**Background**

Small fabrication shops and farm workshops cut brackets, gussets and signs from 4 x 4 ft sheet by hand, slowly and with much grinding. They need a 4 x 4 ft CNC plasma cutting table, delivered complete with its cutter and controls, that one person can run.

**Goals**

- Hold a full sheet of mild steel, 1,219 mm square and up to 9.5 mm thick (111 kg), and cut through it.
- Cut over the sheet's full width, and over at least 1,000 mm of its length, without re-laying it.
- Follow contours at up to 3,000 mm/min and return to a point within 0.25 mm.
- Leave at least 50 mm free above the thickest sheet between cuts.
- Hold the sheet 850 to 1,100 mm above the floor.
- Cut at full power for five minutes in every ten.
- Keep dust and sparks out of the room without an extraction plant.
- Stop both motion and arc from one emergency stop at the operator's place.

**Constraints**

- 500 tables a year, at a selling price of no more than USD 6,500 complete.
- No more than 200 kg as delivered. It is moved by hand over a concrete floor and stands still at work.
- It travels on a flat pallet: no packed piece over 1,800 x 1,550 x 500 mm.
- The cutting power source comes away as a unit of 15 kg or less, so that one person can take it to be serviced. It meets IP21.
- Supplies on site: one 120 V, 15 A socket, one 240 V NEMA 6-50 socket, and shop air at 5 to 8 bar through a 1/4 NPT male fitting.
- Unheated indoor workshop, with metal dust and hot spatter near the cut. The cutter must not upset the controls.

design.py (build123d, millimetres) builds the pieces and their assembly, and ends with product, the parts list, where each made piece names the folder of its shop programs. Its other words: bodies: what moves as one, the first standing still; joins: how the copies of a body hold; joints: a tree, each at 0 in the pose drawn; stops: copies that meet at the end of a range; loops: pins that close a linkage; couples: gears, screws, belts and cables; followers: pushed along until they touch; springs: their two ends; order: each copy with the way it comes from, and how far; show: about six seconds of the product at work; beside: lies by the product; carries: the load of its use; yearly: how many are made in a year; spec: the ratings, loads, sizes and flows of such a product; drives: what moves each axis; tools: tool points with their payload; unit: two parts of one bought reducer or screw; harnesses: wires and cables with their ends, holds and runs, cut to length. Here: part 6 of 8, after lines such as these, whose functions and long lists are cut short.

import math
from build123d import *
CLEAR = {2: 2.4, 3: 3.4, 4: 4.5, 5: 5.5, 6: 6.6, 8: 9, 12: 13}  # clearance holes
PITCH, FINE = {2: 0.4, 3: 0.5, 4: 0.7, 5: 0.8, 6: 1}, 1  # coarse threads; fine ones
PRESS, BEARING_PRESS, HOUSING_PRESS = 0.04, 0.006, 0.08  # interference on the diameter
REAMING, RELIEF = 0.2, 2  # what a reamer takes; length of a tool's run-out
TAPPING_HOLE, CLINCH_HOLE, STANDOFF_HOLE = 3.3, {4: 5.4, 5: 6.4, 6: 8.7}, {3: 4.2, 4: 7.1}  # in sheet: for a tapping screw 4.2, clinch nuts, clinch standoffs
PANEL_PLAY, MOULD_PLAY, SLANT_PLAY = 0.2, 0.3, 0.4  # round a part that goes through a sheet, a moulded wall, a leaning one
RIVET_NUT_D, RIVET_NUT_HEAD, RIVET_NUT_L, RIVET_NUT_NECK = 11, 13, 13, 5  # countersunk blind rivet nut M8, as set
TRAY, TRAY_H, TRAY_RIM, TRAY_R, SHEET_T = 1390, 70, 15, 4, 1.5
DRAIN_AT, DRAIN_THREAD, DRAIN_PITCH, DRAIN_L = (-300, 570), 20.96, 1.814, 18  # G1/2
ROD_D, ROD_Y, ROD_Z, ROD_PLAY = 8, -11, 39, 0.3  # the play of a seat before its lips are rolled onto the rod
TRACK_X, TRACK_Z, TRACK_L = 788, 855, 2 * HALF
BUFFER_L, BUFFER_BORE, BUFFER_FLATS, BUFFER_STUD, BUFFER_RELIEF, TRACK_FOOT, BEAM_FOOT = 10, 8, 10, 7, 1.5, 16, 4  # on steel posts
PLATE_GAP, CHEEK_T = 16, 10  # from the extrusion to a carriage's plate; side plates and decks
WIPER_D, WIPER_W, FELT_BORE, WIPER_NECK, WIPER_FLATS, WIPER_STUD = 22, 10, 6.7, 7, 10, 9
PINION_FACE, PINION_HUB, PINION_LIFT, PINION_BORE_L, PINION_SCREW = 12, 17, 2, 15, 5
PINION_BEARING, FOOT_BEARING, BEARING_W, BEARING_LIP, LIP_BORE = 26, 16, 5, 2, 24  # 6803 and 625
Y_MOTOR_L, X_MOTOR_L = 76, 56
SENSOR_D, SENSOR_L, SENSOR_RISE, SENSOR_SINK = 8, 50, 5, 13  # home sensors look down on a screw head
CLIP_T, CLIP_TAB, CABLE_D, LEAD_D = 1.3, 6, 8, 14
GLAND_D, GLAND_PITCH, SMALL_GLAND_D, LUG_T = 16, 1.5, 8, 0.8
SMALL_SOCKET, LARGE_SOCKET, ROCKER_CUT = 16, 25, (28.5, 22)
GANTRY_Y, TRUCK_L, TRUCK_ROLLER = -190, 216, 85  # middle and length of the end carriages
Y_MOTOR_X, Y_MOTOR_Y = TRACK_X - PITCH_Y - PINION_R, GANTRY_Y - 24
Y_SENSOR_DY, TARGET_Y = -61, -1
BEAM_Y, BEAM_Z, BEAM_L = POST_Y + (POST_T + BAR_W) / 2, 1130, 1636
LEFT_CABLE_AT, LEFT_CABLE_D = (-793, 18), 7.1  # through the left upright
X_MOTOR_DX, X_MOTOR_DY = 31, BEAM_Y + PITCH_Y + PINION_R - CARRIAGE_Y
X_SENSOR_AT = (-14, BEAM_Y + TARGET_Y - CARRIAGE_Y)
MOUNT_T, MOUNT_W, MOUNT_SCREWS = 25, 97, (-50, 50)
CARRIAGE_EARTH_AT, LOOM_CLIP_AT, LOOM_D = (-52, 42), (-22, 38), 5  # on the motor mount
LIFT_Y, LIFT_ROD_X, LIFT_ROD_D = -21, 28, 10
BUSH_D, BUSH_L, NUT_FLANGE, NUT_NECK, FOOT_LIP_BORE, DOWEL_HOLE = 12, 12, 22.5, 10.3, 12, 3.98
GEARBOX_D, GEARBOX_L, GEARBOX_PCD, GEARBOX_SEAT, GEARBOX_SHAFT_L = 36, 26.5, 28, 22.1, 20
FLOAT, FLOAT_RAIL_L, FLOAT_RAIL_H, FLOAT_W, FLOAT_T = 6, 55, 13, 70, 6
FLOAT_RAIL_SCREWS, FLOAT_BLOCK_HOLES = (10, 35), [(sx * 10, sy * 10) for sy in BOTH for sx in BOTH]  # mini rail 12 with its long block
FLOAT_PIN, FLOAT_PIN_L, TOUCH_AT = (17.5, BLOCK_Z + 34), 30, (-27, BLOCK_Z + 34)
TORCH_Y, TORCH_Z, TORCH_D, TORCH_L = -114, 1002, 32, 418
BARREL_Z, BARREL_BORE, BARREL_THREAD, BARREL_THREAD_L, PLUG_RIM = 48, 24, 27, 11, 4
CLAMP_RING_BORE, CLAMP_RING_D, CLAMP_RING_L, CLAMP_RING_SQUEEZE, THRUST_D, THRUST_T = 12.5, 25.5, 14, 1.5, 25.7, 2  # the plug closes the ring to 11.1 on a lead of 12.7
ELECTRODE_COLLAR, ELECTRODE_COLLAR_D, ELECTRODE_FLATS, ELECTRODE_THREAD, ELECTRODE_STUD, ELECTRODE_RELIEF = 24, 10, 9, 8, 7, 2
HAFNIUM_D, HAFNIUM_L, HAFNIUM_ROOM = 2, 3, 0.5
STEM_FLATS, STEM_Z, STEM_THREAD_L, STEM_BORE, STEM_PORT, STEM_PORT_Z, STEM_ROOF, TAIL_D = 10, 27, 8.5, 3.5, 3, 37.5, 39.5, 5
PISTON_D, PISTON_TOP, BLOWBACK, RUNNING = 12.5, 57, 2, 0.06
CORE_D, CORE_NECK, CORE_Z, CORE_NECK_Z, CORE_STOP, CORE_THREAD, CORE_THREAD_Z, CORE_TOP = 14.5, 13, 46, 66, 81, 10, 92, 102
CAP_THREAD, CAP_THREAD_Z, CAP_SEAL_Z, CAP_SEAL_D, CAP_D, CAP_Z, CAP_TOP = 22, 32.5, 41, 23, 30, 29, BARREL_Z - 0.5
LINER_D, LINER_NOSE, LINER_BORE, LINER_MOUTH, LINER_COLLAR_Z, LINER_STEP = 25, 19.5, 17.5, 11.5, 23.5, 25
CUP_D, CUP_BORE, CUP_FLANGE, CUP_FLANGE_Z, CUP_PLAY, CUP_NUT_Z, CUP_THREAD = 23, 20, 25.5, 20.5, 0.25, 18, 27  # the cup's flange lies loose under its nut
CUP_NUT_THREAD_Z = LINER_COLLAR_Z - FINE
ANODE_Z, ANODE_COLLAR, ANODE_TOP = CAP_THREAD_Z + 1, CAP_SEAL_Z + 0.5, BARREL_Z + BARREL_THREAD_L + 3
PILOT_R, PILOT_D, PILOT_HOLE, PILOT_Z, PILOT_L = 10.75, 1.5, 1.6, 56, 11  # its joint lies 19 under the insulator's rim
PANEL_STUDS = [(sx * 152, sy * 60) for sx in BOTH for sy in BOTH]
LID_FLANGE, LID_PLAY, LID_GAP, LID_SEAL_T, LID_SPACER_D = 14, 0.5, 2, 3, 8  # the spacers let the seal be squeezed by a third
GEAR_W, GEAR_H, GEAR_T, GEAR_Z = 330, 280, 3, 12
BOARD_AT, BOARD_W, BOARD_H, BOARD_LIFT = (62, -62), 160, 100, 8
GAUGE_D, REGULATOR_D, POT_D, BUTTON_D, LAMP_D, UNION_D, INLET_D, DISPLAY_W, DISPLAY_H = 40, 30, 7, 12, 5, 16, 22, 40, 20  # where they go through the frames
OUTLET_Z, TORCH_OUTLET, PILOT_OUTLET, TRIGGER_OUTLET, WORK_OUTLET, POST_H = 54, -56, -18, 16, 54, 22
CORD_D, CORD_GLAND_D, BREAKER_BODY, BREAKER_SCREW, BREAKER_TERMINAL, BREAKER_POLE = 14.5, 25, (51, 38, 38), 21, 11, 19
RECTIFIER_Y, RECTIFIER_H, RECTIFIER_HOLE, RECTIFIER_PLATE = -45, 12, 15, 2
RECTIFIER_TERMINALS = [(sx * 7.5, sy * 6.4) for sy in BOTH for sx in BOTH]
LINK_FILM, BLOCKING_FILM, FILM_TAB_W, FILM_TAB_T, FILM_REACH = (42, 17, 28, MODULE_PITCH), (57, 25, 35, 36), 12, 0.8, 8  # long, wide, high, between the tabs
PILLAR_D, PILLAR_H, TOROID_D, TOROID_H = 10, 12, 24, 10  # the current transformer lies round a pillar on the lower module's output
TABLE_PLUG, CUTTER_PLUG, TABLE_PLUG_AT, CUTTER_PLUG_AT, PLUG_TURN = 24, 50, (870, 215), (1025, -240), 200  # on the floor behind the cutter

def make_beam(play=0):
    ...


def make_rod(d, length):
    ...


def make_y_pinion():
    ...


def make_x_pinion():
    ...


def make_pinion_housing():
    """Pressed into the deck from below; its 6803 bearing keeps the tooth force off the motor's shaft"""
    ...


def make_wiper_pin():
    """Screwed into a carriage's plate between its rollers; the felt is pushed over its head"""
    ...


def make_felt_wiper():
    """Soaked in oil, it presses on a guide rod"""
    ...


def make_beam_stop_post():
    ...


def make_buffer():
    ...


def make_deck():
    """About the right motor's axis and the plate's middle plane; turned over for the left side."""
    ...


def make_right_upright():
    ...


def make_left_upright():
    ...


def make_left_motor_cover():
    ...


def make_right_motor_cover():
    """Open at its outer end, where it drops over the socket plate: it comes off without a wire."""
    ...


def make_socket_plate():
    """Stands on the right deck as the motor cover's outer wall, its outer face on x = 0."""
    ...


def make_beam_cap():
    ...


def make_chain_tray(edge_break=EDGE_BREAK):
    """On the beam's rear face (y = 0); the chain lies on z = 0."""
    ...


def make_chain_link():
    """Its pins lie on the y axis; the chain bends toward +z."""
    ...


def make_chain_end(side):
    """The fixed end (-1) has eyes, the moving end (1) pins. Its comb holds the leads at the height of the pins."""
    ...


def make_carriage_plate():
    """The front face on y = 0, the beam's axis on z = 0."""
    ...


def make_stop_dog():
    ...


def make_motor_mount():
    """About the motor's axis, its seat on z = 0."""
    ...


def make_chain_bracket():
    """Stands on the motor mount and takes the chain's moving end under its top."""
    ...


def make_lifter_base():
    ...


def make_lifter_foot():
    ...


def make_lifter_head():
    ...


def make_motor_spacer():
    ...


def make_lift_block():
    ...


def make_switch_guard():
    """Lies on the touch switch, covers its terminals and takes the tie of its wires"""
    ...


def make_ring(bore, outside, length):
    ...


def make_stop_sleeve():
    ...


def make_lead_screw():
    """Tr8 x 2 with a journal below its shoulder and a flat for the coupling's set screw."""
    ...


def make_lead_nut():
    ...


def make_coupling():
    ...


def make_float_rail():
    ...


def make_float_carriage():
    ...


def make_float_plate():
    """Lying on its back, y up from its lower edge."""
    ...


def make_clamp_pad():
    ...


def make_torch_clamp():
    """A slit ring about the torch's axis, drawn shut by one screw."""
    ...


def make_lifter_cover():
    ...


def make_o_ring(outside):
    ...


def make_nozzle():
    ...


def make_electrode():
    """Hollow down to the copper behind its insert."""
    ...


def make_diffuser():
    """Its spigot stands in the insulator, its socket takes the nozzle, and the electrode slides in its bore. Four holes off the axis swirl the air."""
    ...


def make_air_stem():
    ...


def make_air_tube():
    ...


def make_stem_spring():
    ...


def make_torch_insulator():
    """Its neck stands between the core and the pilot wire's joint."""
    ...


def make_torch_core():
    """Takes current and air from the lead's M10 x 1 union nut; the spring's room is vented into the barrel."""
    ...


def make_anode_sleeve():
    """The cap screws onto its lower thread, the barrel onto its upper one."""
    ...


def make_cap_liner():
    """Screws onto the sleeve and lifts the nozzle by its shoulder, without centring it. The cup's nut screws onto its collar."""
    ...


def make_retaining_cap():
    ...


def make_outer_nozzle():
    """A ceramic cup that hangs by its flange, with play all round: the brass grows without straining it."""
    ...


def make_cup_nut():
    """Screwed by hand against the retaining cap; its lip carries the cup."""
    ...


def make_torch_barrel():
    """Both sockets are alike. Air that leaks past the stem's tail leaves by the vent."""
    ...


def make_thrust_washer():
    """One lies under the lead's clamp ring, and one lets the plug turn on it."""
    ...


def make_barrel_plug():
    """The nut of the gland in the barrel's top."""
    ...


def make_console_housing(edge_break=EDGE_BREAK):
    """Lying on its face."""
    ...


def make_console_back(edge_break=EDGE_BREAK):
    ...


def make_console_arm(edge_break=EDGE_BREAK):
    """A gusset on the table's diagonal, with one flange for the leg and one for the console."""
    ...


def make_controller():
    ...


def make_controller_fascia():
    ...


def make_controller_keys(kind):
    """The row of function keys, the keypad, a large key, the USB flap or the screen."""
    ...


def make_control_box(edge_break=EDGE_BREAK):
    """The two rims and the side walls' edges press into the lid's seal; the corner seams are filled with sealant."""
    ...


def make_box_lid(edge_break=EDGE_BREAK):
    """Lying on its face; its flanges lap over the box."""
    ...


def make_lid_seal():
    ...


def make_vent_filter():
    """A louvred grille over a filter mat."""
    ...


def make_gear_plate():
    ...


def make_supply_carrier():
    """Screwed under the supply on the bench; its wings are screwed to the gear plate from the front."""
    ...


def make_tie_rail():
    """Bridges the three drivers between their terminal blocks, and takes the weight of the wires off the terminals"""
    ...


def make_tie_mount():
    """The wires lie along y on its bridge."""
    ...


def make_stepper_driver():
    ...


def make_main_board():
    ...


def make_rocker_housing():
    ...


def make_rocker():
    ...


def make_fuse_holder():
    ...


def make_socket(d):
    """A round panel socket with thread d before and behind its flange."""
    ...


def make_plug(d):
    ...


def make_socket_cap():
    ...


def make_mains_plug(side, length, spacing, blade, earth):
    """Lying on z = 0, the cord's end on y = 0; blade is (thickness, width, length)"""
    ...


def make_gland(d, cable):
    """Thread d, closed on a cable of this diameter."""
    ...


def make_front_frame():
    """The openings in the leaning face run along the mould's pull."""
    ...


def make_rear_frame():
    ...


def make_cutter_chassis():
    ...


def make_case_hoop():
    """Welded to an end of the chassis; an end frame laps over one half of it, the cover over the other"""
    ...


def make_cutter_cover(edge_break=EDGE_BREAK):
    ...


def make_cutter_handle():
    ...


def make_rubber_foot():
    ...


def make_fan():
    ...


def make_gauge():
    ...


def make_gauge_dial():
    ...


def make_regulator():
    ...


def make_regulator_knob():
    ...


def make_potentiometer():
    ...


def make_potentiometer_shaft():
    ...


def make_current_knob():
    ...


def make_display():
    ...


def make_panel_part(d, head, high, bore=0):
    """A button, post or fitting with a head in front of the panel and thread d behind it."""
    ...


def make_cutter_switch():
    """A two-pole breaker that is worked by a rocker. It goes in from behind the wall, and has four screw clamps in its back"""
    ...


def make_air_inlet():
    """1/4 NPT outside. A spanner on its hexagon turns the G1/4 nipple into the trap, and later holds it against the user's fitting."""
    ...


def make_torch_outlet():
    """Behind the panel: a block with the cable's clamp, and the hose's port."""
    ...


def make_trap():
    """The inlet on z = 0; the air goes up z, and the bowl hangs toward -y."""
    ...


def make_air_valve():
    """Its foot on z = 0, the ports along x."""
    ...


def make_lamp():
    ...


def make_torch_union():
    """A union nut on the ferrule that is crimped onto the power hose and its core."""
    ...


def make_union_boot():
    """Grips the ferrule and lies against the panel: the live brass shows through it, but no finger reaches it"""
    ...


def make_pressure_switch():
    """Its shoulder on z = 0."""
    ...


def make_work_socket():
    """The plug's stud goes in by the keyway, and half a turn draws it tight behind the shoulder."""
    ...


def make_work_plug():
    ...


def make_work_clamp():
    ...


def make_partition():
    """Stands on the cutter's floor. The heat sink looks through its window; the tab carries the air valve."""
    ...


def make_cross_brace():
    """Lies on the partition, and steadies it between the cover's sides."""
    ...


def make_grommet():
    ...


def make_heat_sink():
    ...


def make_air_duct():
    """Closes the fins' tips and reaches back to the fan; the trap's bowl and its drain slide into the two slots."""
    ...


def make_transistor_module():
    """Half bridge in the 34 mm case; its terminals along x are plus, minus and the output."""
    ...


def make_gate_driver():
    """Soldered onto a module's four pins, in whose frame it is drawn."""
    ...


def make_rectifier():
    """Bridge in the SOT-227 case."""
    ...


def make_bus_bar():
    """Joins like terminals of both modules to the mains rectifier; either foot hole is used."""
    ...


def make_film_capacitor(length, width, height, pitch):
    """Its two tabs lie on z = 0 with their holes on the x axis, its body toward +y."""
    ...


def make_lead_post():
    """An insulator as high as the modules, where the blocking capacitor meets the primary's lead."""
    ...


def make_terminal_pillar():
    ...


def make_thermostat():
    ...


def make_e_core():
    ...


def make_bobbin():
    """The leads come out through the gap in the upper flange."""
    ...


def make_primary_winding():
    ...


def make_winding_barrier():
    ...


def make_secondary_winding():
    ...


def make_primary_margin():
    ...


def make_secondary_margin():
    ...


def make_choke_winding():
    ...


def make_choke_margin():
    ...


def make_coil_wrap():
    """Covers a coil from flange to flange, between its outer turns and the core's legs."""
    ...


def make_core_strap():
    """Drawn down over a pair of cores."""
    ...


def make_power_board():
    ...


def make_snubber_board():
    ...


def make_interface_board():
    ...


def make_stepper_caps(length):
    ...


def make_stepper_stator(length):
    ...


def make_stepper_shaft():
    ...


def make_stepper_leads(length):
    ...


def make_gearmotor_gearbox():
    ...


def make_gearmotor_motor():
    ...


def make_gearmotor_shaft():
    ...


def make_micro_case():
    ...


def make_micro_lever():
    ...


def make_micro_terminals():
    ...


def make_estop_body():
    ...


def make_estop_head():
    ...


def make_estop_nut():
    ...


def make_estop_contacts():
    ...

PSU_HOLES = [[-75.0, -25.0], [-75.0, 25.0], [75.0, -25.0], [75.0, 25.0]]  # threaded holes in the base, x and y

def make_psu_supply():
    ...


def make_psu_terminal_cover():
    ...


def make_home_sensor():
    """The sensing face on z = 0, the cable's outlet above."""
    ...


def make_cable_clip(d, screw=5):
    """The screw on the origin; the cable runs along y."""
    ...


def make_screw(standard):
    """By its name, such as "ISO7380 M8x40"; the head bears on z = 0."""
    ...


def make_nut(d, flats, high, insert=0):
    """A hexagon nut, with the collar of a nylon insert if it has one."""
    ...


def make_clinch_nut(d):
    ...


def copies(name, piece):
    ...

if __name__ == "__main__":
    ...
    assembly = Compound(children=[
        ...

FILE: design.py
        *copies("Axle screw", make_screw("ISO4762 M6x40")),  # Axle screw
        *copies("Roller bolt", make_screw("ISO7380 M6x50")),  # Roller bolt
        *copies("Roller nut", make_nut(6, 10, 5.2, 1.8)),  # Roller nut
        *copies("Wiper pin", make_wiper_pin()),  # Wiper pin
        *copies("Felt wiper", make_felt_wiper()),  # Felt wiper
        *copies("Deck", make_deck()),  # Deck
        *copies("Deck screw", make_screw("ISO7380 M5x20")),  # Deck screw
        *copies("Right upright", make_right_upright()),  # Right upright
        *copies("Left upright", make_left_upright()),  # Left upright
        *copies("Upright screw", make_screw("ISO4762 M6x25")),  # Upright screw
        *copies("Upright gland", make_gland(GLAND_D, LEFT_CABLE_D)),  # Upright gland
        *copies("Deck earth screw", make_screw("ISO7380 M4x8")),  # Deck earth screw
        *copies("Y motor", make_stepper_caps(Y_MOTOR_L)),  # Y motor
        *copies("Y motor stator", make_stepper_stator(Y_MOTOR_L)),  # Y motor stator
        *copies("Y motor leads", make_stepper_leads(Y_MOTOR_L)),  # Y motor leads
        *copies("Y motor shaft", make_stepper_shaft()),  # Y motor shaft
        *copies("Y pinion", make_y_pinion()),  # Y pinion
        *copies("Pinion housing", make_pinion_housing()),  # Pinion housing
        *copies("Pinion bearing outer", make_ring(20, PINION_BEARING, BEARING_W)),  # Pinion bearing outer
        *copies("Pinion bearing inner", make_ring(PINION_HUB, 19.9, BEARING_W)),  # Pinion bearing inner
        *copies("Home sensor", make_home_sensor()),  # Home sensor
        *copies("Sensor nut", make_nut(8, 13, 3)),  # Sensor nut
        *copies("Home target", make_screw("ISO4762 M4x6")),  # Home target
        *copies("Pinion set screw", make_screw("ISO4026 M4x4")),  # Pinion set screw
        *copies("Motor screw", make_screw("ISO4762 M5x16")),  # Motor screw
        *copies("Socket plate", make_socket_plate()),  # Socket plate
        *copies("Socket plate screw", make_screw("ISO7380 M5x10")),  # Socket plate screw
        *copies("Right motor cover", make_right_motor_cover()),  # Right motor cover
        *copies("Left motor cover", make_left_motor_cover()),  # Left motor cover
        *copies("Cover clinch nut", make_clinch_nut(4)),  # Cover clinch nut
        *copies("Motor cover screw", make_screw("ISO7380 M4x25")),  # Motor cover screw
        *copies("Beam", make_beam()),  # Beam
        *copies("Beam rod", make_rod(ROD_D, BEAM_L - 2)),  # Beam rod
        *copies("Beam stop post", make_beam_stop_post()),  # Beam stop post
        *copies("Beam buffer", make_buffer()),  # Beam buffer
        *copies("Beam face screw", make_screw("ISO7380 M5x8")),  # Beam face screw
        *copies("Beam screw", make_screw("ISO4762 M6x50")),  # Beam screw
        *copies("Beam cap", make_beam_cap()),  # Beam cap
        *copies("Beam cap screw", make_screw("ISO7380 M6x16")),  # Beam cap screw
        *copies("Chain tray", make_chain_tray()),  # Chain tray
        *copies("Chain tray screw", make_screw("ISO7380 M5x8")),  # Chain tray screw
        *copies("Chain fixed end", make_chain_end(-1)),  # Chain fixed end
        *copies("Chain link", make_chain_link()),  # Chain link
        *copies("Chain moving end", make_chain_end(1)),  # Chain moving end
        *copies("Chain screw", make_screw("ISO7380 M5x10")),  # Chain screw
        *copies("Chain nut", make_clinch_nut(5)),  # Chain nut
        *copies("Beam cable clip", make_cable_clip(CABLE_D)),  # Beam cable clip
        *copies("Lead clip", make_cable_clip(LEAD_D)),  # Lead clip
        *copies("Clip screw", make_screw("ISO7380 M5x10")),  # Clip screw
        *copies("Carriage plate", make_carriage_plate()),  # Carriage plate
        *copies("Stop dog", make_stop_dog()),  # Stop dog
        *copies("Motor mount", make_motor_mount()),  # Motor mount
        *copies("Carriage screw", make_screw("ISO4762 M5x20")),  # Carriage screw
        *copies("X motor", make_stepper_caps(X_MOTOR_L)),  # X motor
        *copies("X motor stator", make_stepper_stator(X_MOTOR_L)),  # X motor stator
        *copies("X motor leads", make_stepper_leads(X_MOTOR_L)),  # X motor leads
        *copies("X motor shaft", make_stepper_shaft()),  # X motor shaft
        *copies("X pinion", make_x_pinion()),  # X pinion
        *copies("Chain bracket", make_chain_bracket()),  # Chain bracket
        *copies("Bracket screw", make_screw("ISO7380 M5x10")),  # Bracket screw
        *copies("Carriage earth screw", make_screw("ISO7380 M4x8")),  # Carriage earth screw
        *copies("Loom clip", make_cable_clip(LOOM_D, 4)),  # Loom clip
        *copies("Loom clip screw", make_screw("ISO7380 M4x10")),  # Loom clip screw
        *copies("Lifter base", make_lifter_base()),  # Lifter base
        *copies("Lifter screw", make_screw("ISO10642 M5x16")),  # Lifter screw
        *copies("Lifter foot", make_lifter_foot()),  # Lifter foot
        *copies("Lifter head", make_lifter_head()),  # Lifter head
        *copies("Lifter end screw", make_screw("ISO10642 M4x12")),  # Lifter end screw
        *copies("Lifter rod", make_rod(LIFT_ROD_D, 182)),  # Lifter rod
        *copies("Stop sleeve", make_stop_sleeve()),  # Stop sleeve
        *copies("Lift block", make_lift_block()),  # Lift block
        *copies("Guide bush", make_ring(LIFT_ROD_D + RUNNING, BUSH_D + PRESS, BUSH_L)),  # Guide bush
        *copies("Lead screw", make_lead_screw()),  # Lead screw
        *copies("Lead nut", make_lead_nut()),  # Lead nut
        *copies("Lead nut screw", make_screw("ISO7380 M3x10")),  # Lead nut screw
        *copies("Foot bearing outer", make_ring(8.6, FOOT_BEARING, BEARING_W)),  # Foot bearing outer
        *copies("Foot bearing inner", make_ring(5, 8.5, BEARING_W)),  # Foot bearing inner
        *copies("Coupling", make_coupling()),  # Coupling
        *copies("Coupling set screw", make_screw("ISO4026 M4x5")),  # Coupling set screw
        *copies("Lifter gearbox", make_gearmotor_gearbox()),  # Lifter gearbox
        *copies("Lifter motor", make_gearmotor_motor()),  # Lifter motor
        *copies("Lifter motor shaft", make_gearmotor_shaft()),  # Lifter motor shaft
        *copies("Motor spacer", make_motor_spacer()),  # Motor spacer
        *copies("Gearbox screw", make_screw("ISO4762 M3x25")),  # Gearbox screw
        *copies("Float rail", make_float_rail()),  # Float rail
        *copies("Float carriage", make_float_carriage()),  # Float carriage
        *copies("Float rail screw", make_screw("ISO4762 M3x8")),  # Float rail screw
        *copies("Float stop pin", make_rod(4, FLOAT_PIN_L)),  # Float stop pin
        *copies("Float plate", make_float_plate()),  # Float plate
        *copies("Float plate screw", make_screw("ISO4762 M3x6")),  # Float plate screw
        *copies("Touch pin", make_rod(4, 18)),  # Touch pin
        *copies("Lifter switch", make_micro_case()),  # Lifter switch
        *copies("Lifter switch terminals", make_micro_terminals()),  # Lifter switch terminals
        *copies("Lifter switch lever", make_micro_lever()),  # Lifter switch lever
        *copies("Switch screw", make_screw("ISO4762 M2x12")),  # Switch screw
        *copies("Switch guard", make_switch_guard()),  # Switch guard
        *copies("Lifter gland", make_gland(SMALL_GLAND_D, 3)),  # Lifter gland
        *copies("Clamp pad", make_clamp_pad()),  # Clamp pad
        *copies("Torch clamp", make_torch_clamp()),  # Torch clamp
        *copies("Clamp screw", make_screw("ISO4762 M5x20")),  # Clamp screw
        *copies("Pinch screw", make_screw("ISO4762 M5x20")),  # Pinch screw
        *copies("Lifter cover", make_lifter_cover()),  # Lifter cover
        *copies("Lifter cover screw", make_screw("ISO7380 M3x6")),  # Lifter cover screw
        *copies("Torch insulator", make_torch_insulator()),  # Torch insulator
        *copies("Air stem", make_air_stem()),  # Air stem
        *copies("Air tube", make_air_tube()),  # Air tube
        *copies("Piston seal", make_o_ring(PISTON_D)),  # Piston seal
        *copies("Contact spring", make_o_ring(PISTON_D)),  # Contact spring
        *copies("Stem spring", make_stem_spring()),  # Stem spring
        *copies("Torch core", make_torch_core()),  # Torch core
        *copies("Anode sleeve", make_anode_sleeve()),  # Anode sleeve
        *copies("Cap seal", make_o_ring(CAP_SEAL_D)),  # Cap seal
        *copies("Pilot pin", make_rod(PILOT_D, PILOT_L)),  # Pilot pin
        *copies("Electrode", make_electrode()),  # Electrode
        *copies("Hafnium insert", make_rod(HAFNIUM_D + PRESS, HAFNIUM_L)),  # Hafnium insert
        *copies("Diffuser", make_diffuser()),  # Diffuser
        *copies("Nozzle", make_nozzle()),  # Nozzle
        *copies("Cap liner", make_cap_liner()),  # Cap liner
        *copies("Retaining cap", make_retaining_cap()),  # Retaining cap
        *copies("Outer nozzle", make_outer_nozzle()),  # Outer nozzle
        *copies("Cup nut", make_cup_nut()),  # Cup nut
        *copies("Torch barrel", make_torch_barrel()),  # Torch barrel
        *copies("Thrust washer", make_thrust_washer()),  # Thrust washer
        *copies("Lead clamp ring", make_ring(CLAMP_RING_BORE, CLAMP_RING_D, CLAMP_RING_L)),  # Lead clamp ring
        *copies("Barrel plug", make_barrel_plug()),  # Barrel plug
        *copies("Console arm", make_console_arm()),  # Console arm
        *copies("Mounting bolt", make_screw("ISO7380 M8x16")),  # Mounting bolt
        *copies("Console back", make_console_back()),  # Console back
        *copies("Arm clinch nut", make_clinch_nut(6)),  # Arm clinch nut
        *copies("Arm screw", make_screw("ISO7380 M6x16")),  # Arm screw
        *copies("Console housing", make_console_housing()),  # Console housing
        *copies("Console screw", make_screw("ISO7380 M4x8")),  # Console screw
        *copies("Controller", make_controller()),  # Controller
        *copies("Controller fascia", make_controller_fascia()),  # Controller fascia
        *copies("Controller screen", make_controller_keys("screen")),  # Controller screen
        *copies("Function key", make_controller_keys("function")),  # Function key
        *copies("Pad key", make_controller_keys("pad")),  # Pad key
        *copies("Start key", make_controller_keys("large")),  # Start key
        *copies("Stop key", make_controller_keys("large")),  # Stop key
        *copies("USB flap", make_controller_keys("flap")),  # USB flap
        *copies("Controller nut", make_nut(4, 7, 3.2)),  # Controller nut
        *copies("Emergency stop body", make_estop_body()),  # Emergency stop body
        *copies("Emergency stop nut", make_estop_nut()),  # Emergency stop nut
        *copies("Emergency stop contacts", make_estop_contacts()),  # Emergency stop contacts
        *copies("Emergency stop head", make_estop_head()),  # Emergency stop head
        *copies("Control box", make_control_box()),  # Control box
        *copies("Box bolt", make_screw("ISO7380 M8x12")),  # Box bolt
        *copies("Box lid", make_box_lid()),  # Box lid
        *copies("Lid seal", make_lid_seal()),  # Lid seal
        *copies("Lid spacer", make_ring(CLEAR[4], LID_SPACER_D, LID_GAP)),  # Lid spacer
        *copies("Lid clinch nut", make_clinch_nut(4)),  # Lid clinch nut
        *copies("Lid screw", make_screw("ISO7380 M4x10")),  # Lid screw
        *copies("Vent filter", make_vent_filter()),  # Vent filter
        *copies("Plate standoff", make_ring(4, STANDOFF_HOLE[4], GEAR_Z)),  # Plate standoff
        *copies("Gear plate", make_gear_plate()),  # Gear plate
        *copies("Plate clinch nut", make_clinch_nut(4)),  # Plate clinch nut
        *copies("Gear plate screw", make_screw("ISO7380 M4x10")),  # Gear plate screw
        *copies("Power supply", make_psu_supply()),  # Power supply
        *copies("Supply terminal cover", make_psu_terminal_cover()),  # Supply terminal cover
        *copies("Supply screw", make_screw("ISO7380 M4x6")),  # Supply screw
        *copies("Supply carrier", make_supply_carrier()),  # Supply carrier
        *copies("Carrier screw", make_screw("ISO7380 M4x10")),  # Carrier screw
        *copies("Stepper driver", make_stepper_driver()),  # Stepper driver
        *copies("Driver screw", make_screw("ISO7380 M4x10")),  # Driver screw
        *copies("Tie rail", make_tie_rail()),  # Tie rail
        *copies("Tie rail screw", make_screw("ISO7380 M4x8")),  # Tie rail screw
        *copies("Tie mount", make_tie_mount()),  # Tie mount
        *copies("Board standoff", make_ring(3, STANDOFF_HOLE[3], BOARD_LIFT)),  # Board standoff
        *copies("Main board", make_main_board()),  # Main board
        *copies("Board screw", make_screw("ISO7380 M3x6")),  # Board screw
        *copies("Table switch", make_rocker_housing()),  # Table switch
        *copies("Table switch rocker", make_rocker()),  # Table switch rocker
        *copies("Fuse holder", make_fuse_holder()),  # Fuse holder
        *copies("Small socket", make_socket(SMALL_SOCKET)),  # Small socket
        *copies("Small plug", make_plug(SMALL_SOCKET)),  # Small plug
        *copies("Socket cap", make_socket_cap()),  # Socket cap
        *copies("Small socket nut", make_nut(16, 19, 3)),  # Small socket nut
        *copies("Large socket", make_socket(LARGE_SOCKET)),  # Large socket
        *copies("Large plug", make_plug(LARGE_SOCKET)),  # Large plug
        *copies("Large socket nut", make_nut(25, 29, 3)),  # Large socket nut
        *copies("Box gland", make_gland(GLAND_D, 7)),  # Box gland
        *copies("Cord gland", make_gland(CORD_GLAND_D, CORD_D)),  # Cord gland
        *copies("Cord gland nut", make_nut(CORD_GLAND_D, 30, 3)),  # Cord gland nut
        *copies("Gland nut", make_nut(16, 19, 3)),  # Gland nut
        *copies("Table plug", make_mains_plug(TABLE_PLUG, 42, 12.7, (1.5, 6.35, 16), 4.75)),  # Table plug
        *copies("Cutter plug", make_mains_plug(CUTTER_PLUG, 70, 25.4, (2.4, 12.7, 30), 6.35)),  # Cutter plug
        *copies("Inlet nut", make_nut(22, 26, 3)),  # Inlet nut
        *copies("Cutter chassis", make_cutter_chassis()),  # Cutter chassis
        *copies("Case hoop", make_case_hoop()),  # Case hoop
        *copies("Cutter cover", make_cutter_cover()),  # Cutter cover
        *copies("Cutter cover screw", make_screw("TAPPING 4.2x9.5")),  # Cutter cover screw
        *copies("Front frame", make_front_frame()),  # Front frame
        *copies("Rear frame", make_rear_frame()),  # Rear frame
        *copies("Cutter handle", make_cutter_handle()),  # Cutter handle
        *copies("Case screw", make_screw("TAPPING 4.2x13")),  # Case screw
        *copies("Rubber foot", make_rubber_foot()),  # Rubber foot
        *copies("Foot screw", make_screw("TAPPING 4.2x13")),  # Foot screw
        *copies("Fan", make_fan()),  # Fan
        *copies("Fan screw", make_screw("ISO7380 M4x35")),  # Fan screw
        *copies("Fan nut", make_nut(4, 7, 3.2, 1.8)),  # Fan nut
        *copies("Pressure gauge", make_gauge()),  # Pressure gauge
        *copies("Gauge dial", make_gauge_dial()),  # Gauge dial
        *copies("Gauge nut", make_ring(40, 46, 3)),  # Gauge nut
        *copies("Air regulator", make_regulator()),  # Air regulator
        *copies("Air regulator knob", make_regulator_knob()),  # Air regulator knob
        *copies("Regulator nut", make_nut(30, 35, 3)),  # Regulator nut
        *copies("Pressure switch", make_pressure_switch()),  # Pressure switch
        *copies("Potentiometer", make_potentiometer()),  # Potentiometer
        *copies("Potentiometer shaft", make_potentiometer_shaft()),  # Potentiometer shaft
        *copies("Potentiometer nut", make_nut(7, 10, 3)),  # Potentiometer nut
        *copies("Current knob", make_current_knob()),  # Current knob
        *copies("Current display", make_display()),  # Current display
        *copies("Mode button", make_panel_part(BUTTON_D, 15, 5)),  # Mode button
        *copies("Pilot post", make_panel_part(BUTTON_D, 17, POST_H)),  # Pilot post
        *copies("Button nut", make_nut(12, 15, 3)),  # Button nut
        *copies("Lamp", make_lamp()),  # Lamp
        *copies("Torch outlet", make_torch_outlet()),  # Torch outlet
        *copies("Torch union", make_torch_union()),  # Torch union
        *copies("Union boot", make_union_boot()),  # Union boot
        *copies("Work socket", make_work_socket()),  # Work socket
        *copies("Work plug", make_work_plug()),  # Work plug
        *copies("Air inlet", make_air_inlet()),  # Air inlet
        *copies("Cutter switch", make_cutter_switch()),  # Cutter switch

        *copies("Cutter switch rocker", make_rocker()),  # Cutter switch rocker
        *copies("Cutter switch screw", make_screw("ISO7380 M3x8")),  # Cutter switch screw
        *copies("Work clamp", make_work_clamp()),  # Work clamp
        *copies("Moisture trap", make_trap()),  # Moisture trap
        *copies("Air valve", make_air_valve()),  # Air valve
        *copies("Valve screw", make_screw("ISO7380 M4x6")),  # Valve screw
        *copies("Partition", make_partition()),  # Partition
        *copies("Cross brace", make_cross_brace()),  # Cross brace
        *copies("Partition screw", make_screw("TAPPING 4.2x9.5")),  # Partition screw
        *copies("Grommet", make_grommet()),  # Grommet
        *copies("Heat sink", make_heat_sink()),  # Heat sink
        *copies("Sink screw", make_screw("ISO7380 M4x8")),  # Sink screw
        *copies("Air duct", make_air_duct()),  # Air duct
        *copies("Duct screw", make_screw("ISO7380 M4x6")),  # Duct screw
        *copies("Transistor module", make_transistor_module()),  # Transistor module
        *copies("Module screw", make_screw("ISO7380 M6x12")),  # Module screw
        *copies("Gate driver", make_gate_driver()),  # Gate driver
        *copies("Mains rectifier", make_rectifier()),  # Mains rectifier
        *copies("Output rectifier", make_rectifier()),  # Output rectifier
        *copies("Bus bar", make_bus_bar()),  # Bus bar
        *copies("Link film capacitor", make_film_capacitor(*LINK_FILM)),  # Link film capacitor
        *copies("Blocking capacitor", make_film_capacitor(*BLOCKING_FILM)),  # Blocking capacitor
        *copies("Lead post", make_lead_post()),  # Lead post
        *copies("Terminal pillar", make_terminal_pillar()),  # Terminal pillar
        *copies("Current transformer", make_ring(PILLAR_D + MOULD_PLAY, TOROID_D, TOROID_H)),  # Current transformer
        *copies("Pillar screw", make_screw("ISO7380 M5x20")),  # Pillar screw
        *copies("Module terminal screw", make_screw("ISO7380 M5x10")),  # Module terminal screw
        *copies("Rectifier terminal screw", make_screw("ISO7380 M4x6")),  # Rectifier terminal screw
        *copies("Thermostat", make_thermostat()),  # Thermostat
        *copies("Ferrite core", make_e_core()),  # Ferrite core
        *copies("Powder core", make_e_core()),  # Powder core
        *copies("Bobbin", make_bobbin()),  # Bobbin
        *copies("Primary winding", make_primary_winding()),  # Primary winding
        *copies("Primary margin", make_primary_margin()),  # Primary margin
        *copies("Winding barrier", make_winding_barrier()),  # Winding barrier
        *copies("Secondary winding", make_secondary_winding()),  # Secondary winding
        *copies("Secondary margin", make_secondary_margin()),  # Secondary margin
        *copies("Choke winding", make_choke_winding()),  # Choke winding
        *copies("Choke margin", make_choke_margin()),  # Choke margin
        *copies("Coil wrap", make_coil_wrap()),  # Coil wrap
        *copies("Core strap", make_core_strap()),  # Core strap
        *copies("Strap screw", make_screw("TAPPING 4.2x9.5")),  # Strap screw
        *copies("Cutter standoff", make_ring(3, STANDOFF_HOLE[3], BOARD_LIFT)),  # Cutter standoff
        *copies("Power board", make_power_board()),  # Power board
        *copies("Interface board", make_interface_board()),  # Interface board
        *copies("Snubber board", make_snubber_board()),  # Snubber board
        *copies("Cutter board screw", make_screw("ISO7380 M3x6")),  # Cutter board screw
    ])


# ---------------------------------------------------------------- the product

S235, DC01, STAINLESS, FREE_CUTTING = "mild steel S235", "steel DC01", "stainless steel 304", "free-cutting steel 11SMnPb30"
GALVANISED, WINDING = "galvanised steel DX51D", "copper winding"
ALUMINIUM, EXTRUSION, SHEET_ALUMINIUM, BRASS, LAMINATE = "aluminium 6061-T6", "aluminium 6063-T6", "aluminium 5052-H32", "brass C360", "phenolic laminate"
BLACK, SILVER, BLACKENED, OLIVE = "#1e1e22 paint", "aluminium", "blackened steel", "#5b5d3a paint"
CASTOR = "swivel castor 100 x 40 polyurethane on aluminium, stem M12 x 25, brake, 250 kg"
BUFFER = "polyurethane bush 8 x 12 x 10, 90 Shore A"
DRAG_CHAIN = "drag chain 25 x 57 inside, R 85, travel 1250"
Y_STEPPER = "NEMA stepper motor 23, 56 x 76, D shaft 8, 1.9 N m"
X_STEPPER = "NEMA stepper motor 23, 56 x 56, D shaft 8, 1.2 N m"
GEAR_MOTOR = "planetary gear motor 36 mm, 24 V, 1100 rpm, 0.2 N m"
LEAD_SCREW = "lead screw Tr8 x 2, 172 long, with flanged nut"
MINI_RAIL = "profile rail and carriage miniature 12, long, 55 long, 3.72 kN"
MICROSWITCH = "subminiature microswitch with lever, roller, 20 x 10, 5 A, solder"
CONTROLLER = "CNC cutting controller, 7 inch screen and keypad, 2 axes, USB, 24 V 15 W"
E_STOP = "emergency stop button 16 mm, 30 mm head, twist release, 2 NC"
SUPPLY = "enclosed power supply 24 V 350 W, 14.6 A, 215 x 115 x 30"
GAUGE = "panel pressure gauge 40, 0 to 10 bar, hose tail at the back"
TRACK_ROLLER = "U-groove track roller bearing SG20, 6 x 24 x 11, sealed"
TABLE_SWITCH = "lit rocker switch 31 x 25, cut-out 28.5 x 22, 2-pole, 16 A, 120 V"
CUTTER_SWITCH = "rocker circuit breaker, hydraulic-magnetic, 2-pole, 35 A 250 V, screw clamps for 10 mm2"
REGULATOR = "panel air regulator, 0.5 to 8 bar, locking knob, push-in ports at the back, second gauge port G1/8"
POTENTIOMETER = "potentiometer 24 mm, 10k linear, D shaft 6"
WORK_CONNECTOR = "weld cable connector 10-25, panel socket with plug, pin 9, 200 A"


def male(d, pitch, z0, z1, x=0, y=0):
    return {"male": True, "d": d, "pitch": pitch, "from": [x, y, z0], "to": [x, y, z1]}


def female(*sizes):
    return {**male(*sizes), "male": False}


def made(material, finish, *threads):
    return {"material": material, "finish": finish, **({"threads": list(threads)} if threads else {})}


def unit(name, material, finish, grams, *threads):
    return {"bought": name, "grams": grams, **made(material, finish, *threads)}


def standard(name, finish=None):
    return {"bought": name, **({"finish": finish} if finish else {})}


def rectifier(name):
    return unit(name, "PBT", "black plastic", 30, *[female(4, 0.7, RECTIFIER_H, RECTIFIER_H - 6, x, y) for x, y in RECTIFIER_TERMINALS])


def panel_nut(d, pitch, finish="nickel"):
    return unit(f"panel nut M{d} x {pitch}", "brass", finish, d / 6, female(d, pitch, 0, 3))


# Set screws, stop posts, wiper pins and the screws of gantry, carriage and lifter go in with medium threadlocker.
PIECES = {
    # Stand
    "Right leg": made(S235, BLACK),
    "Left leg": made(S235, BLACK),
    "Foot plate": made(S235, BLACK),
    "Weld nut": unit("hexagon weld nut DIN 929 M8, plain steel", S235, BLACK, 6, female(8, 1.25, -0.9, 6.5)),
    "Castor head": unit(CASTOR, "zinc steel", "zinc steel", 130, male(12, 1.75, 0, 25)),
    "Castor fork": unit(CASTOR, "zinc steel", "zinc steel", 250),
    "Castor wheel": unit(CASTOR, "polyurethane", "#35353a plastic", 400),
    "Castor nut": standard("ISO7040 M12"),
    "Frame tube": made(S235, BLACK),
    "Brace sleeve": made(S235, "zinc steel"),
    "Top tube": made(S235, BLACK),
    "Side tube": made(S235, BLACK),
    "Rivet nut": unit("blind rivet nut M8, countersunk head, sheet 1.5-4, steel", "zinc steel", "zinc steel", 5.3, female(8, 1.25, -RIVET_NUT_NECK, -RIVET_NUT_L)) | {"set": True},
    "Tray bearer": made(S235, BLACK),
    "Tie bar": made(ALUMINIUM, SILVER),
    "Frame bolt": standard("ISO7380 M8x40"),
    "Frame nut": standard("ISO7040 M8"),
    "Top bolt": standard("ISO7380 M8x20"),
    "Bearer bolt": standard("ISO7380 M8x20"),
    "Tie bolt": standard("ISO7380 M6x16"),
    "Earth stud": unit("weld stud M6 x 16, ISO 13918 PT, steel 4.8, copper plated", S235, "copper plated steel", 3, male(6, 1, 2, 16)),
    # Tray
    "Tray": made(STAINLESS, "stainless steel"),
    "Tray side": made(STAINLESS, "stainless steel"),
    "Drain boss": made(STAINLESS, "stainless steel", female(DRAIN_THREAD, DRAIN_PITCH, -DRAIN_L, SHEET_T)),
    "Drain seal": unit("sealing ring G1/2, 21 x 26 x 1.5", "fibre", "red plastic", 1),
    "Drain plug": unit("screw plug DIN908 G1/2, stainless", STAINLESS, "stainless steel", 48, male(DRAIN_THREAD, DRAIN_PITCH, 0, -14)),
    "Slat holder": made(STAINLESS, "stainless steel"),
    "Slat": made(S235, "steel"),  # bare: the arc would turn zinc or paint to fume
    "Tray earth stud": unit("weld stud M6 x 16, ISO 13918 PT, stainless A2", STAINLESS, "stainless steel", 3, male(6, 1, 2, 16)),
    "Earth washer": standard("ISO7089 M6", "stainless steel"),
    "Earth nut": standard("ISO7040 M6", "stainless steel"),
    # Tracks
    "Track end plate": made(S235, BLACK),
    "Hanger plate": made(S235, BLACK),
    "End plate bolt": standard("ISO7380 M8x16"),
    "Track": made(EXTRUSION, SILVER) | {"set": True},
    "Track rod": unit("hardened ground shaft 8 h6 x 1398", "hardened shaft steel", "chrome", 552),
    "Track screw": standard("ISO7380 M6x20", BLACKENED),
    "Track spacer": made(ALUMINIUM, SILVER),
    "Spacer screw": standard("ISO4762 M6x80"),
    "Track stop post": made(FREE_CUTTING, BLACKENED, male(5, PITCH[5], -BUFFER_STUD, -BUFFER_RELIEF)),
    "Track buffer": unit(BUFFER, "polyurethane", "black plastic", 0.8),
    "Rack": made("steel C45", "zinc steel"),
    "Rack screw": standard("ISO4762 M4x16"),
    # Gantry
    "Side plate": made(ALUMINIUM, SILVER),
    "Roller spacer": made(FREE_CUTTING, "zinc steel"),
    "Roller eccentric": made(FREE_CUTTING, "zinc steel"),
    "Roller": unit(TRACK_ROLLER, "bearing steel", "ground steel", 21),
    "Roller hub": unit(TRACK_ROLLER, "bearing steel", "ground steel", 7),
    "Axle screw": standard("ISO4762 M6x40"),  # the rollers that carry the weight sit on its plain shank
    "Roller bolt": standard("ISO7380 M6x50"),
    "Roller nut": standard("ISO7040 M6"),
    "Wiper pin": made(FREE_CUTTING, "zinc steel", male(6, PITCH[6], -WIPER_STUD, -RELIEF)),
    "Felt wiper": made("felt", "grey felt"),
    "Deck": made(ALUMINIUM, SILVER, female(SENSOR_D, FINE, CHEEK_T / 2, -CHEEK_T / 2, TRACK_X - TARGET_Y - Y_MOTOR_X, GANTRY_Y + Y_SENSOR_DY - Y_MOTOR_Y)),
    "Deck screw": standard("ISO7380 M5x20"),
    "Right upright": made(ALUMINIUM, SILVER),
    "Left upright": made(ALUMINIUM, SILVER),
    "Upright screw": standard("ISO4762 M6x25"),
    "Upright gland": unit("cable gland M16 x 1.5, 4 to 8, polyamide", "pa6", "black plastic", 6, male(GLAND_D, GLAND_PITCH, 0, -9)),
    "Deck earth screw": standard("ISO7380 M4x8", "zinc steel"),
    "Y motor": unit(Y_STEPPER, "die-cast aluminium", BLACK, 105.8),
    "Y motor stator": unit(Y_STEPPER, "laminated steel", BLACK, 934.8),
    "Y motor leads": unit(Y_STEPPER, "copper wire in pvc", "black plastic", 0.36),
    "Y motor shaft": unit(Y_STEPPER, "stainless steel 303", "ground steel", 9.4),
    "Y pinion": made("steel C45", BLACKENED),
    "Pinion housing": made(ALUMINIUM, SILVER),
    "Pinion bearing outer": standard("BEARING 6803"),
    "Pinion bearing inner": standard("BEARING 6803"),
    "Home sensor": unit("proximity switch M8 x 50, flush, 1.5 mm, NPN 24 V, with lead", "brass", "nickel", 14, male(8, 1, 0, SENSOR_L - 6)),
    "Sensor nut": panel_nut(8, 1),
    "Home target": standard("ISO4762 M4x6", "zinc steel"),
    "Pinion set screw": standard("ISO4026 M4x4"),
    "Motor screw": standard("ISO4762 M5x16"),
    "Socket plate": made(DC01, BLACK),
    "Socket plate screw": standard("ISO7380 M5x10", "zinc steel"),
    "Right motor cover": made(DC01, BLACK),
    "Left motor cover": made(DC01, BLACK),
    "Cover clinch nut": standard("CLINCH M4"),
    "Motor cover screw": standard("ISO7380 M4x25"),
    "Beam": made(EXTRUSION, SILVER) | {"set": True},
    "Beam rod": unit("hardened ground shaft 8 h6 x 1634", "hardened shaft steel", "chrome", 645),
    "Beam stop post": made(FREE_CUTTING, BLACKENED, male(5, PITCH[5], -BUFFER_STUD, -BUFFER_RELIEF)),
    "Beam buffer": unit(BUFFER, "polyurethane", "black plastic", 0.8),
    "Beam face screw": standard("ISO7380 M5x8", BLACKENED),
    "Beam screw": standard("ISO4762 M6x50"),
    "Beam cap": made(DC01, BLACK),
    "Beam cap screw": standard("ISO7380 M6x16", BLACKENED),
    "Chain tray": made(SHEET_ALUMINIUM, SILVER),
    "Chain tray screw": standard("ISO7380 M5x8"),
    "Chain fixed end": unit(DRAG_CHAIN, "pa6 glass filled", "black plastic", 58),
    "Chain link": unit(DRAG_CHAIN, "pa6 glass filled", "black plastic", 43),
    "Chain moving end": unit(DRAG_CHAIN, "pa6 glass filled", "black plastic", 58),
    "Chain screw": standard("ISO7380 M5x10"),
    "Chain nut": standard("CLINCH M5"),
    "Beam cable clip": unit("nylon cable clip 8, screw M5", "pa66", "black plastic", 1),
    "Lead clip": unit("nylon cable clip 14, screw M5", "pa66", "black plastic", 1.3),
    "Clip screw": standard("ISO7380 M5x10"),
    # Carriage
    "Carriage plate": made(ALUMINIUM, SILVER),
    "Stop dog": made(ALUMINIUM, SILVER),
    "Motor mount": made(ALUMINIUM, SILVER, female(SENSOR_D, FINE, -SENSOR_SINK, -MOUNT_T, X_SENSOR_AT[0] - X_MOTOR_DX, X_SENSOR_AT[1] - X_MOTOR_DY)),
    "Carriage screw": standard("ISO4762 M5x20"),
    "X motor": unit(X_STEPPER, "die-cast aluminium", BLACK, 105.8),
    "X motor stator": unit(X_STEPPER, "laminated steel", BLACK, 584.8),
    "X motor leads": unit(X_STEPPER, "copper wire in pvc", "black plastic", 0.36),
    "X motor shaft": unit(X_STEPPER, "stainless steel 303", "ground steel", 9.4),
    "X pinion": made("steel C45", "zinc steel"),
    "Chain bracket": made(DC01, "zinc steel"),
    "Bracket screw": standard("ISO7380 M5x10"),
    "Carriage earth screw": standard("ISO7380 M4x8", "zinc steel"),
    "Loom clip": unit("nylon cable clip 5, screw M4", "pa66", "black plastic", 0.6),
    "Loom clip screw": standard("ISO7380 M4x10"),
    # Lifter
    "Lifter base": made(ALUMINIUM, SILVER),
    "Lifter screw": standard("ISO10642 M5x16"),
    "Lifter foot": made(ALUMINIUM, SILVER),
    "Lifter head": made(ALUMINIUM, SILVER),
    "Lifter end screw": standard("ISO10642 M4x12"),
    "Lifter rod": unit("hardened ground shaft 10 h6 x 182", "hardened shaft steel", "chrome", 112),
    "Stop sleeve": made("acetal (POM)", "black plastic"),
    "Lift block": made(ALUMINIUM, SILVER),
    "Guide bush": unit("wrapped composite bush 10 x 12 x 12", "mild steel strip with sintered bronze and PTFE lining", "tin-plated steel", 3.11),
    "Lead screw": unit(LEAD_SCREW, "stainless steel 304", "ground steel", 52),
    "Lead nut": unit(LEAD_SCREW, "brass", "brass", 13),
    "Lead nut screw": standard("ISO7380 M3x10"),
    "Foot bearing outer": standard("BEARING 625"),
    "Foot bearing inner": standard("BEARING 625"),
    "Coupling": made(FREE_CUTTING, BLACKENED),
    "Coupling set screw": standard("ISO4026 M4x5"),
    "Lifter gearbox": unit(GEAR_MOTOR, "steel and zinc", "zinc steel", 121.9, *[female(3, 0.5, 0, -7, p.position.X, p.position.Y) for p in PolarLocations(GEARBOX_PCD / 2, 4, 45)]),
    "Lifter motor": unit(GEAR_MOTOR, "zinc steel", BLACK, 215),
    "Lifter motor shaft": unit(GEAR_MOTOR, "steel C45", "ground steel", 11),
    "Motor spacer": made(ALUMINIUM, SILVER),
    "Gearbox screw": standard("ISO4762 M3x25"),
    "Float rail": unit(MINI_RAIL, "bearing steel", "ground steel", 36),
    "Float carriage": unit(MINI_RAIL, "bearing steel", "ground steel", 54, *[female(3, 0.5, FLOAT_RAIL_H, FLOAT_RAIL_H - 3.5, x, y) for x, y in FLOAT_BLOCK_HOLES]),
    "Float rail screw": standard("ISO4762 M3x8"),
    "Float stop pin": unit("hardened dowel pin 4 m6 x 30, steel, ISO 8734", "hardened steel, 60 HRC", "ground steel", 2.96),
    "Float plate": made(ALUMINIUM, "black anodised aluminium"),
    "Float plate screw": standard("ISO4762 M3x6"),
    "Touch pin": standard("ISO2338 4x18"),
    "Lifter switch": unit(MICROSWITCH, "pbt", "black plastic", 1.3),
    "Lifter switch terminals": unit(MICROSWITCH, "brass", "silver-plated", 0.28),
    "Lifter switch lever": unit(MICROSWITCH, "stainless steel 301", "stainless steel", 0.3),
    "Switch screw": standard("ISO4762 M2x12"),
    "Switch guard": made(STAINLESS, "stainless steel"),
    "Lifter gland": unit("cable gland M8 x 1, 2 to 4, nickel-plated brass", "brass", "nickel", 5, male(SMALL_GLAND_D, FINE, 0, -9)),
    "Clamp pad": made(SHEET_ALUMINIUM, SILVER),
    "Torch clamp": made(ALUMINIUM, SILVER),
    "Clamp screw": standard("ISO4762 M5x20"),
    "Pinch screw": standard("ISO4762 M5x20"),
    "Lifter cover": made(DC01, BLACK),
    "Lifter cover screw": standard("ISO7380 M3x6"),
    # Torch
    "Torch insulator": made("PEEK", "tan plastic"),
    "Air stem": made(BRASS, "brass", female(ELECTRODE_THREAD, FINE, STEM_Z, STEM_Z + STEM_THREAD_L)),
    "Air tube": made("brass C260", "brass"),
    "Piston seal": unit("ORING 9.5x1.5", "rubber FKM", "black rubber", 0.1),
    "Contact spring": unit("canted coil contact spring ring, bore 12.5, coil 1.5, silver plated, 60 A", "beryllium copper", "silver-plated", 0.1) | {"flexible": True},
    "Stem spring": made(STAINLESS, "stainless steel"),
    "Torch core": made(BRASS, "brass", male(CORE_THREAD, FINE, CORE_THREAD_Z, CORE_TOP)),
    "Anode sleeve": made(BRASS, "brass", male(CAP_THREAD, FINE, ANODE_Z, ANODE_COLLAR - RELIEF), male(BARREL_THREAD, FINE, BARREL_Z, BARREL_Z + BARREL_THREAD_L - 1)),
    "Cap seal": unit("ORING 20x1.5", "rubber FKM", "black rubber", 0.2),
    "Pilot pin": unit("brass wire 1.5 x 11", "brass", "brass", 0.17),
    "Electrode": made("copper", "copper", male(ELECTRODE_THREAD, FINE, STEM_Z + ELECTRODE_RELIEF, STEM_Z + ELECTRODE_STUD)),
    "Hafnium insert": standard("hafnium wire slug 2.04 x 3", "steel"),
    "Diffuser": made("polyimide", "brown plastic"),
    "Nozzle": made("copper", "copper"),
    "Cap liner": made(BRASS, "brass", female(CAP_THREAD, FINE, CAP_SEAL_Z, CAP_THREAD_Z), male(CUP_THREAD, FINE, LINER_COLLAR_Z, CAP_Z)),
    "Retaining cap": made(LAMINATE, "black plastic"),
    "Outer nozzle": made("ceramic steatite", "white"),
    "Cup nut": made(LAMINATE, "black plastic", female(CUP_THREAD, FINE, CAP_Z, CUP_NUT_THREAD_Z)),
    "Torch barrel": made(LAMINATE, "black plastic", *[female(BARREL_THREAD, FINE, z, z + s * BARREL_THREAD_L) for z, s in ((BARREL_Z, 1), (TORCH_L - PLUG_RIM, -1))]),
    "Thrust washer": made("acetal (POM)", "black plastic"),
    "Lead clamp ring": unit("cable gland insert 12.5 x 25.5 x 14, CR 60 Shore A", "rubber CR", "black rubber", 7),
    "Barrel plug": made(LAMINATE, "black plastic", male(BARREL_THREAD, FINE, -PLUG_RIM - RELIEF, 1 - PLUG_RIM - BARREL_THREAD_L)),
    # Console
    "Console arm": made(S235, BLACK),
    "Mounting bolt": standard("ISO7380 M8x16"),
    "Console back": made(S235, BLACK),
    "Arm clinch nut": standard("CLINCH M6"),
    "Arm screw": standard("ISO7380 M6x16"),
    "Console housing": made(DC01, BLACK),
    "Console screw": standard("ISO7380 M4x8", BLACKENED),
    "Controller": unit(CONTROLLER, "aluminium", SILVER, 1500, *[male(4, 0.7, 0, -8, x, y) for x, y in PANEL_STUDS]),
    "Controller fascia": unit(CONTROLLER, "PET", "#4c4f5e plastic", 45),
    "Controller screen": unit(CONTROLLER, "glass", "#0c0f0e plastic", 50),
    "Function key": unit(CONTROLLER, "PET", "white plastic", 2.4),
    "Pad key": unit(CONTROLLER, "PET", "#dfe3f0 plastic", 9),
    "Start key": unit(CONTROLLER, "PET", "#3fb59b plastic", 0.6),
    "Stop key": unit(CONTROLLER, "PET", "#d0505e plastic", 0.6),
    "USB flap": unit(CONTROLLER, "PET", "#9aa0b4 plastic", 1),
    "Controller nut": standard("ISO4032 M4"),
    "Emergency stop body": unit(E_STOP, "pa6", "yellow plastic", 5, male(16, 1, -9.5, -0.5)),
    "Emergency stop nut": unit(E_STOP, "pa6", "grey plastic", 1.5, female(16, 1, -5.9, -2)),
    "Emergency stop contacts": unit(E_STOP, "pa6", "grey plastic", 5),
    "Emergency stop head": unit(E_STOP, "pa6", "red plastic", 6),
    # Control box
    "Control box": made(DC01, BLACK),
    "Box bolt": standard("ISO7380 M8x12"),
    "Box lid": made(DC01, BLACK),
    "Lid seal": unit("self-adhesive closed-cell EPDM foam strip 15 x 3, 1310 long", "EPDM foam", "black rubber", 8),
    "Lid spacer": unit("nylon spacer 4.5 x 8 x 2", "pa66", "black plastic", 0.1),
    "Lid clinch nut": standard("CLINCH M4"),
    "Lid screw": standard("ISO7380 M4x10", BLACKENED),
    "Vent filter": unit("cabinet filter fan, cut-out 92, outlet filter alone, IP54", "ABS", "black plastic", 90),
    "Plate standoff": standard("STANDOFF M4x12"),
    "Gear plate": made(SHEET_ALUMINIUM, SILVER),
    "Plate clinch nut": standard("CLINCH M4"),
    "Gear plate screw": standard("ISO7380 M4x10"),
    "Power supply": unit(SUPPLY, "aluminium", SILVER, 760, *[female(4, 0.7, 0, 4, x, y) for x, y in PSU_HOLES]),
    "Supply terminal cover": unit(SUPPLY, "pc", "clear", 2.6),
    "Supply screw": standard("ISO7380 M4x6"),
    "Supply carrier": made(SHEET_ALUMINIUM, SILVER),
    "Carrier screw": standard("ISO7380 M4x10"),
    "Stepper driver": unit("microstep driver 20-50 V, 4.2 A, 122 x 75.5 x 34", "aluminium", BLACK, 280),
    "Driver screw": standard("ISO7380 M4x10"),
    "Tie rail": made(SHEET_ALUMINIUM, SILVER),
    "Tie rail screw": standard("ISO7380 M4x8"),
    "Tie mount": unit("self-adhesive cable tie mount 19 x 19", "pa66", "white plastic", 1),
    "Board standoff": standard("STANDOFF M3x8"),
    "Main board": made("FR4", "green"),
    "Board screw": standard("ISO7380 M3x6"),
    "Table switch": unit(TABLE_SWITCH, "pa66", "#5a1018 plastic", 11),
    "Table switch rocker": unit(TABLE_SWITCH, "pc", "red plastic", 4),
    "Fuse holder": unit("panel fuse holder 5 x 20, with fuse T6.3 A 250 V", "pa66", "black plastic", 8, male(12, 0.75, 0, -10)),
    # Connectors
    "Small socket": unit("round panel socket 16 mm, 5 A", "zinc alloy", "nickel", 12, male(16, 1, 0, -9), male(16, 1, 2, 11)),
    "Small plug": unit("round cable plug 16 mm, 5 A", "zinc alloy", BLACKENED, 24, female(16, 1, 3.5, 11)),
    "Socket cap": unit("screw cap for a round socket 16 mm", "zinc alloy", BLACKENED, 7, female(16, 1, 3.5, 11)),
    "Small socket nut": panel_nut(16, 1),
    "Large socket": unit("round panel socket 25 mm, 5 A", "zinc alloy", OLIVE, 28, male(25, 1, 0, -9), male(25, 1, 2, 11)),
    "Large plug": unit("round cable plug 25 mm, 5 A", "zinc alloy", OLIVE, 52, female(25, 1, 3.5, 11)),
    "Large socket nut": panel_nut(25, 1),
    "Box gland": unit("cable gland M16 x 1.5, 4 to 8, nickel-plated brass", "brass", "nickel", 22, male(16, 1.5, 0, -9)),
    "Cord gland": unit("cable gland M25 x 1.5, 13 to 18, polyamide", "pa6", "black plastic", 17, male(CORD_GLAND_D, GLAND_PITCH, 0, -9)),
    "Cord gland nut": panel_nut(CORD_GLAND_D, GLAND_PITCH),
    "Gland nut": panel_nut(16, 1.5),
    "Table plug": unit("moulded mains plug 5-15P, 125 V 15 A", "PVC", "black plastic", 28),
    "Cutter plug": unit("moulded mains plug 6-50P, 250 V 50 A", "PVC", "black plastic", 170),
    "Inlet nut": panel_nut(22, 1.5),
    # Cutter
    "Cutter chassis": made(DC01, BLACK),
    "Case hoop": made(DC01, BLACK),
    "Cutter cover": made(DC01, BLACK),
    "Cutter cover screw": standard("TAPPING 4.2x9.5", BLACKENED),
    "Front frame": made("ABS V0", "#232326 plastic"),
    "Rear frame": made("ABS V0", "#232326 plastic"),
    "Cutter handle": made(EXTRUSION, SILVER),
    "Case screw": standard("TAPPING 4.2x13", BLACKENED),
    "Rubber foot": unit("rubber foot 25 x 17, screw hole M4, with steel washer", "rubber", "black rubber", 9),
    "Foot screw": standard("TAPPING 4.2x13"),
    "Fan": unit("axial fan 120 x 120 x 25, 24 V 6 W", "pbt", "black plastic", 160),
    "Fan screw": standard("ISO7380 M4x35", BLACKENED),
    "Fan nut": standard("ISO10511 M4"),
    "Pressure gauge": unit(GAUGE, "steel", BLACK, 58, male(40, 1, 0, -24)),
    "Gauge dial": unit(GAUGE, "aluminium", "white paint", 3),
    "Gauge nut": panel_nut(40, 1),
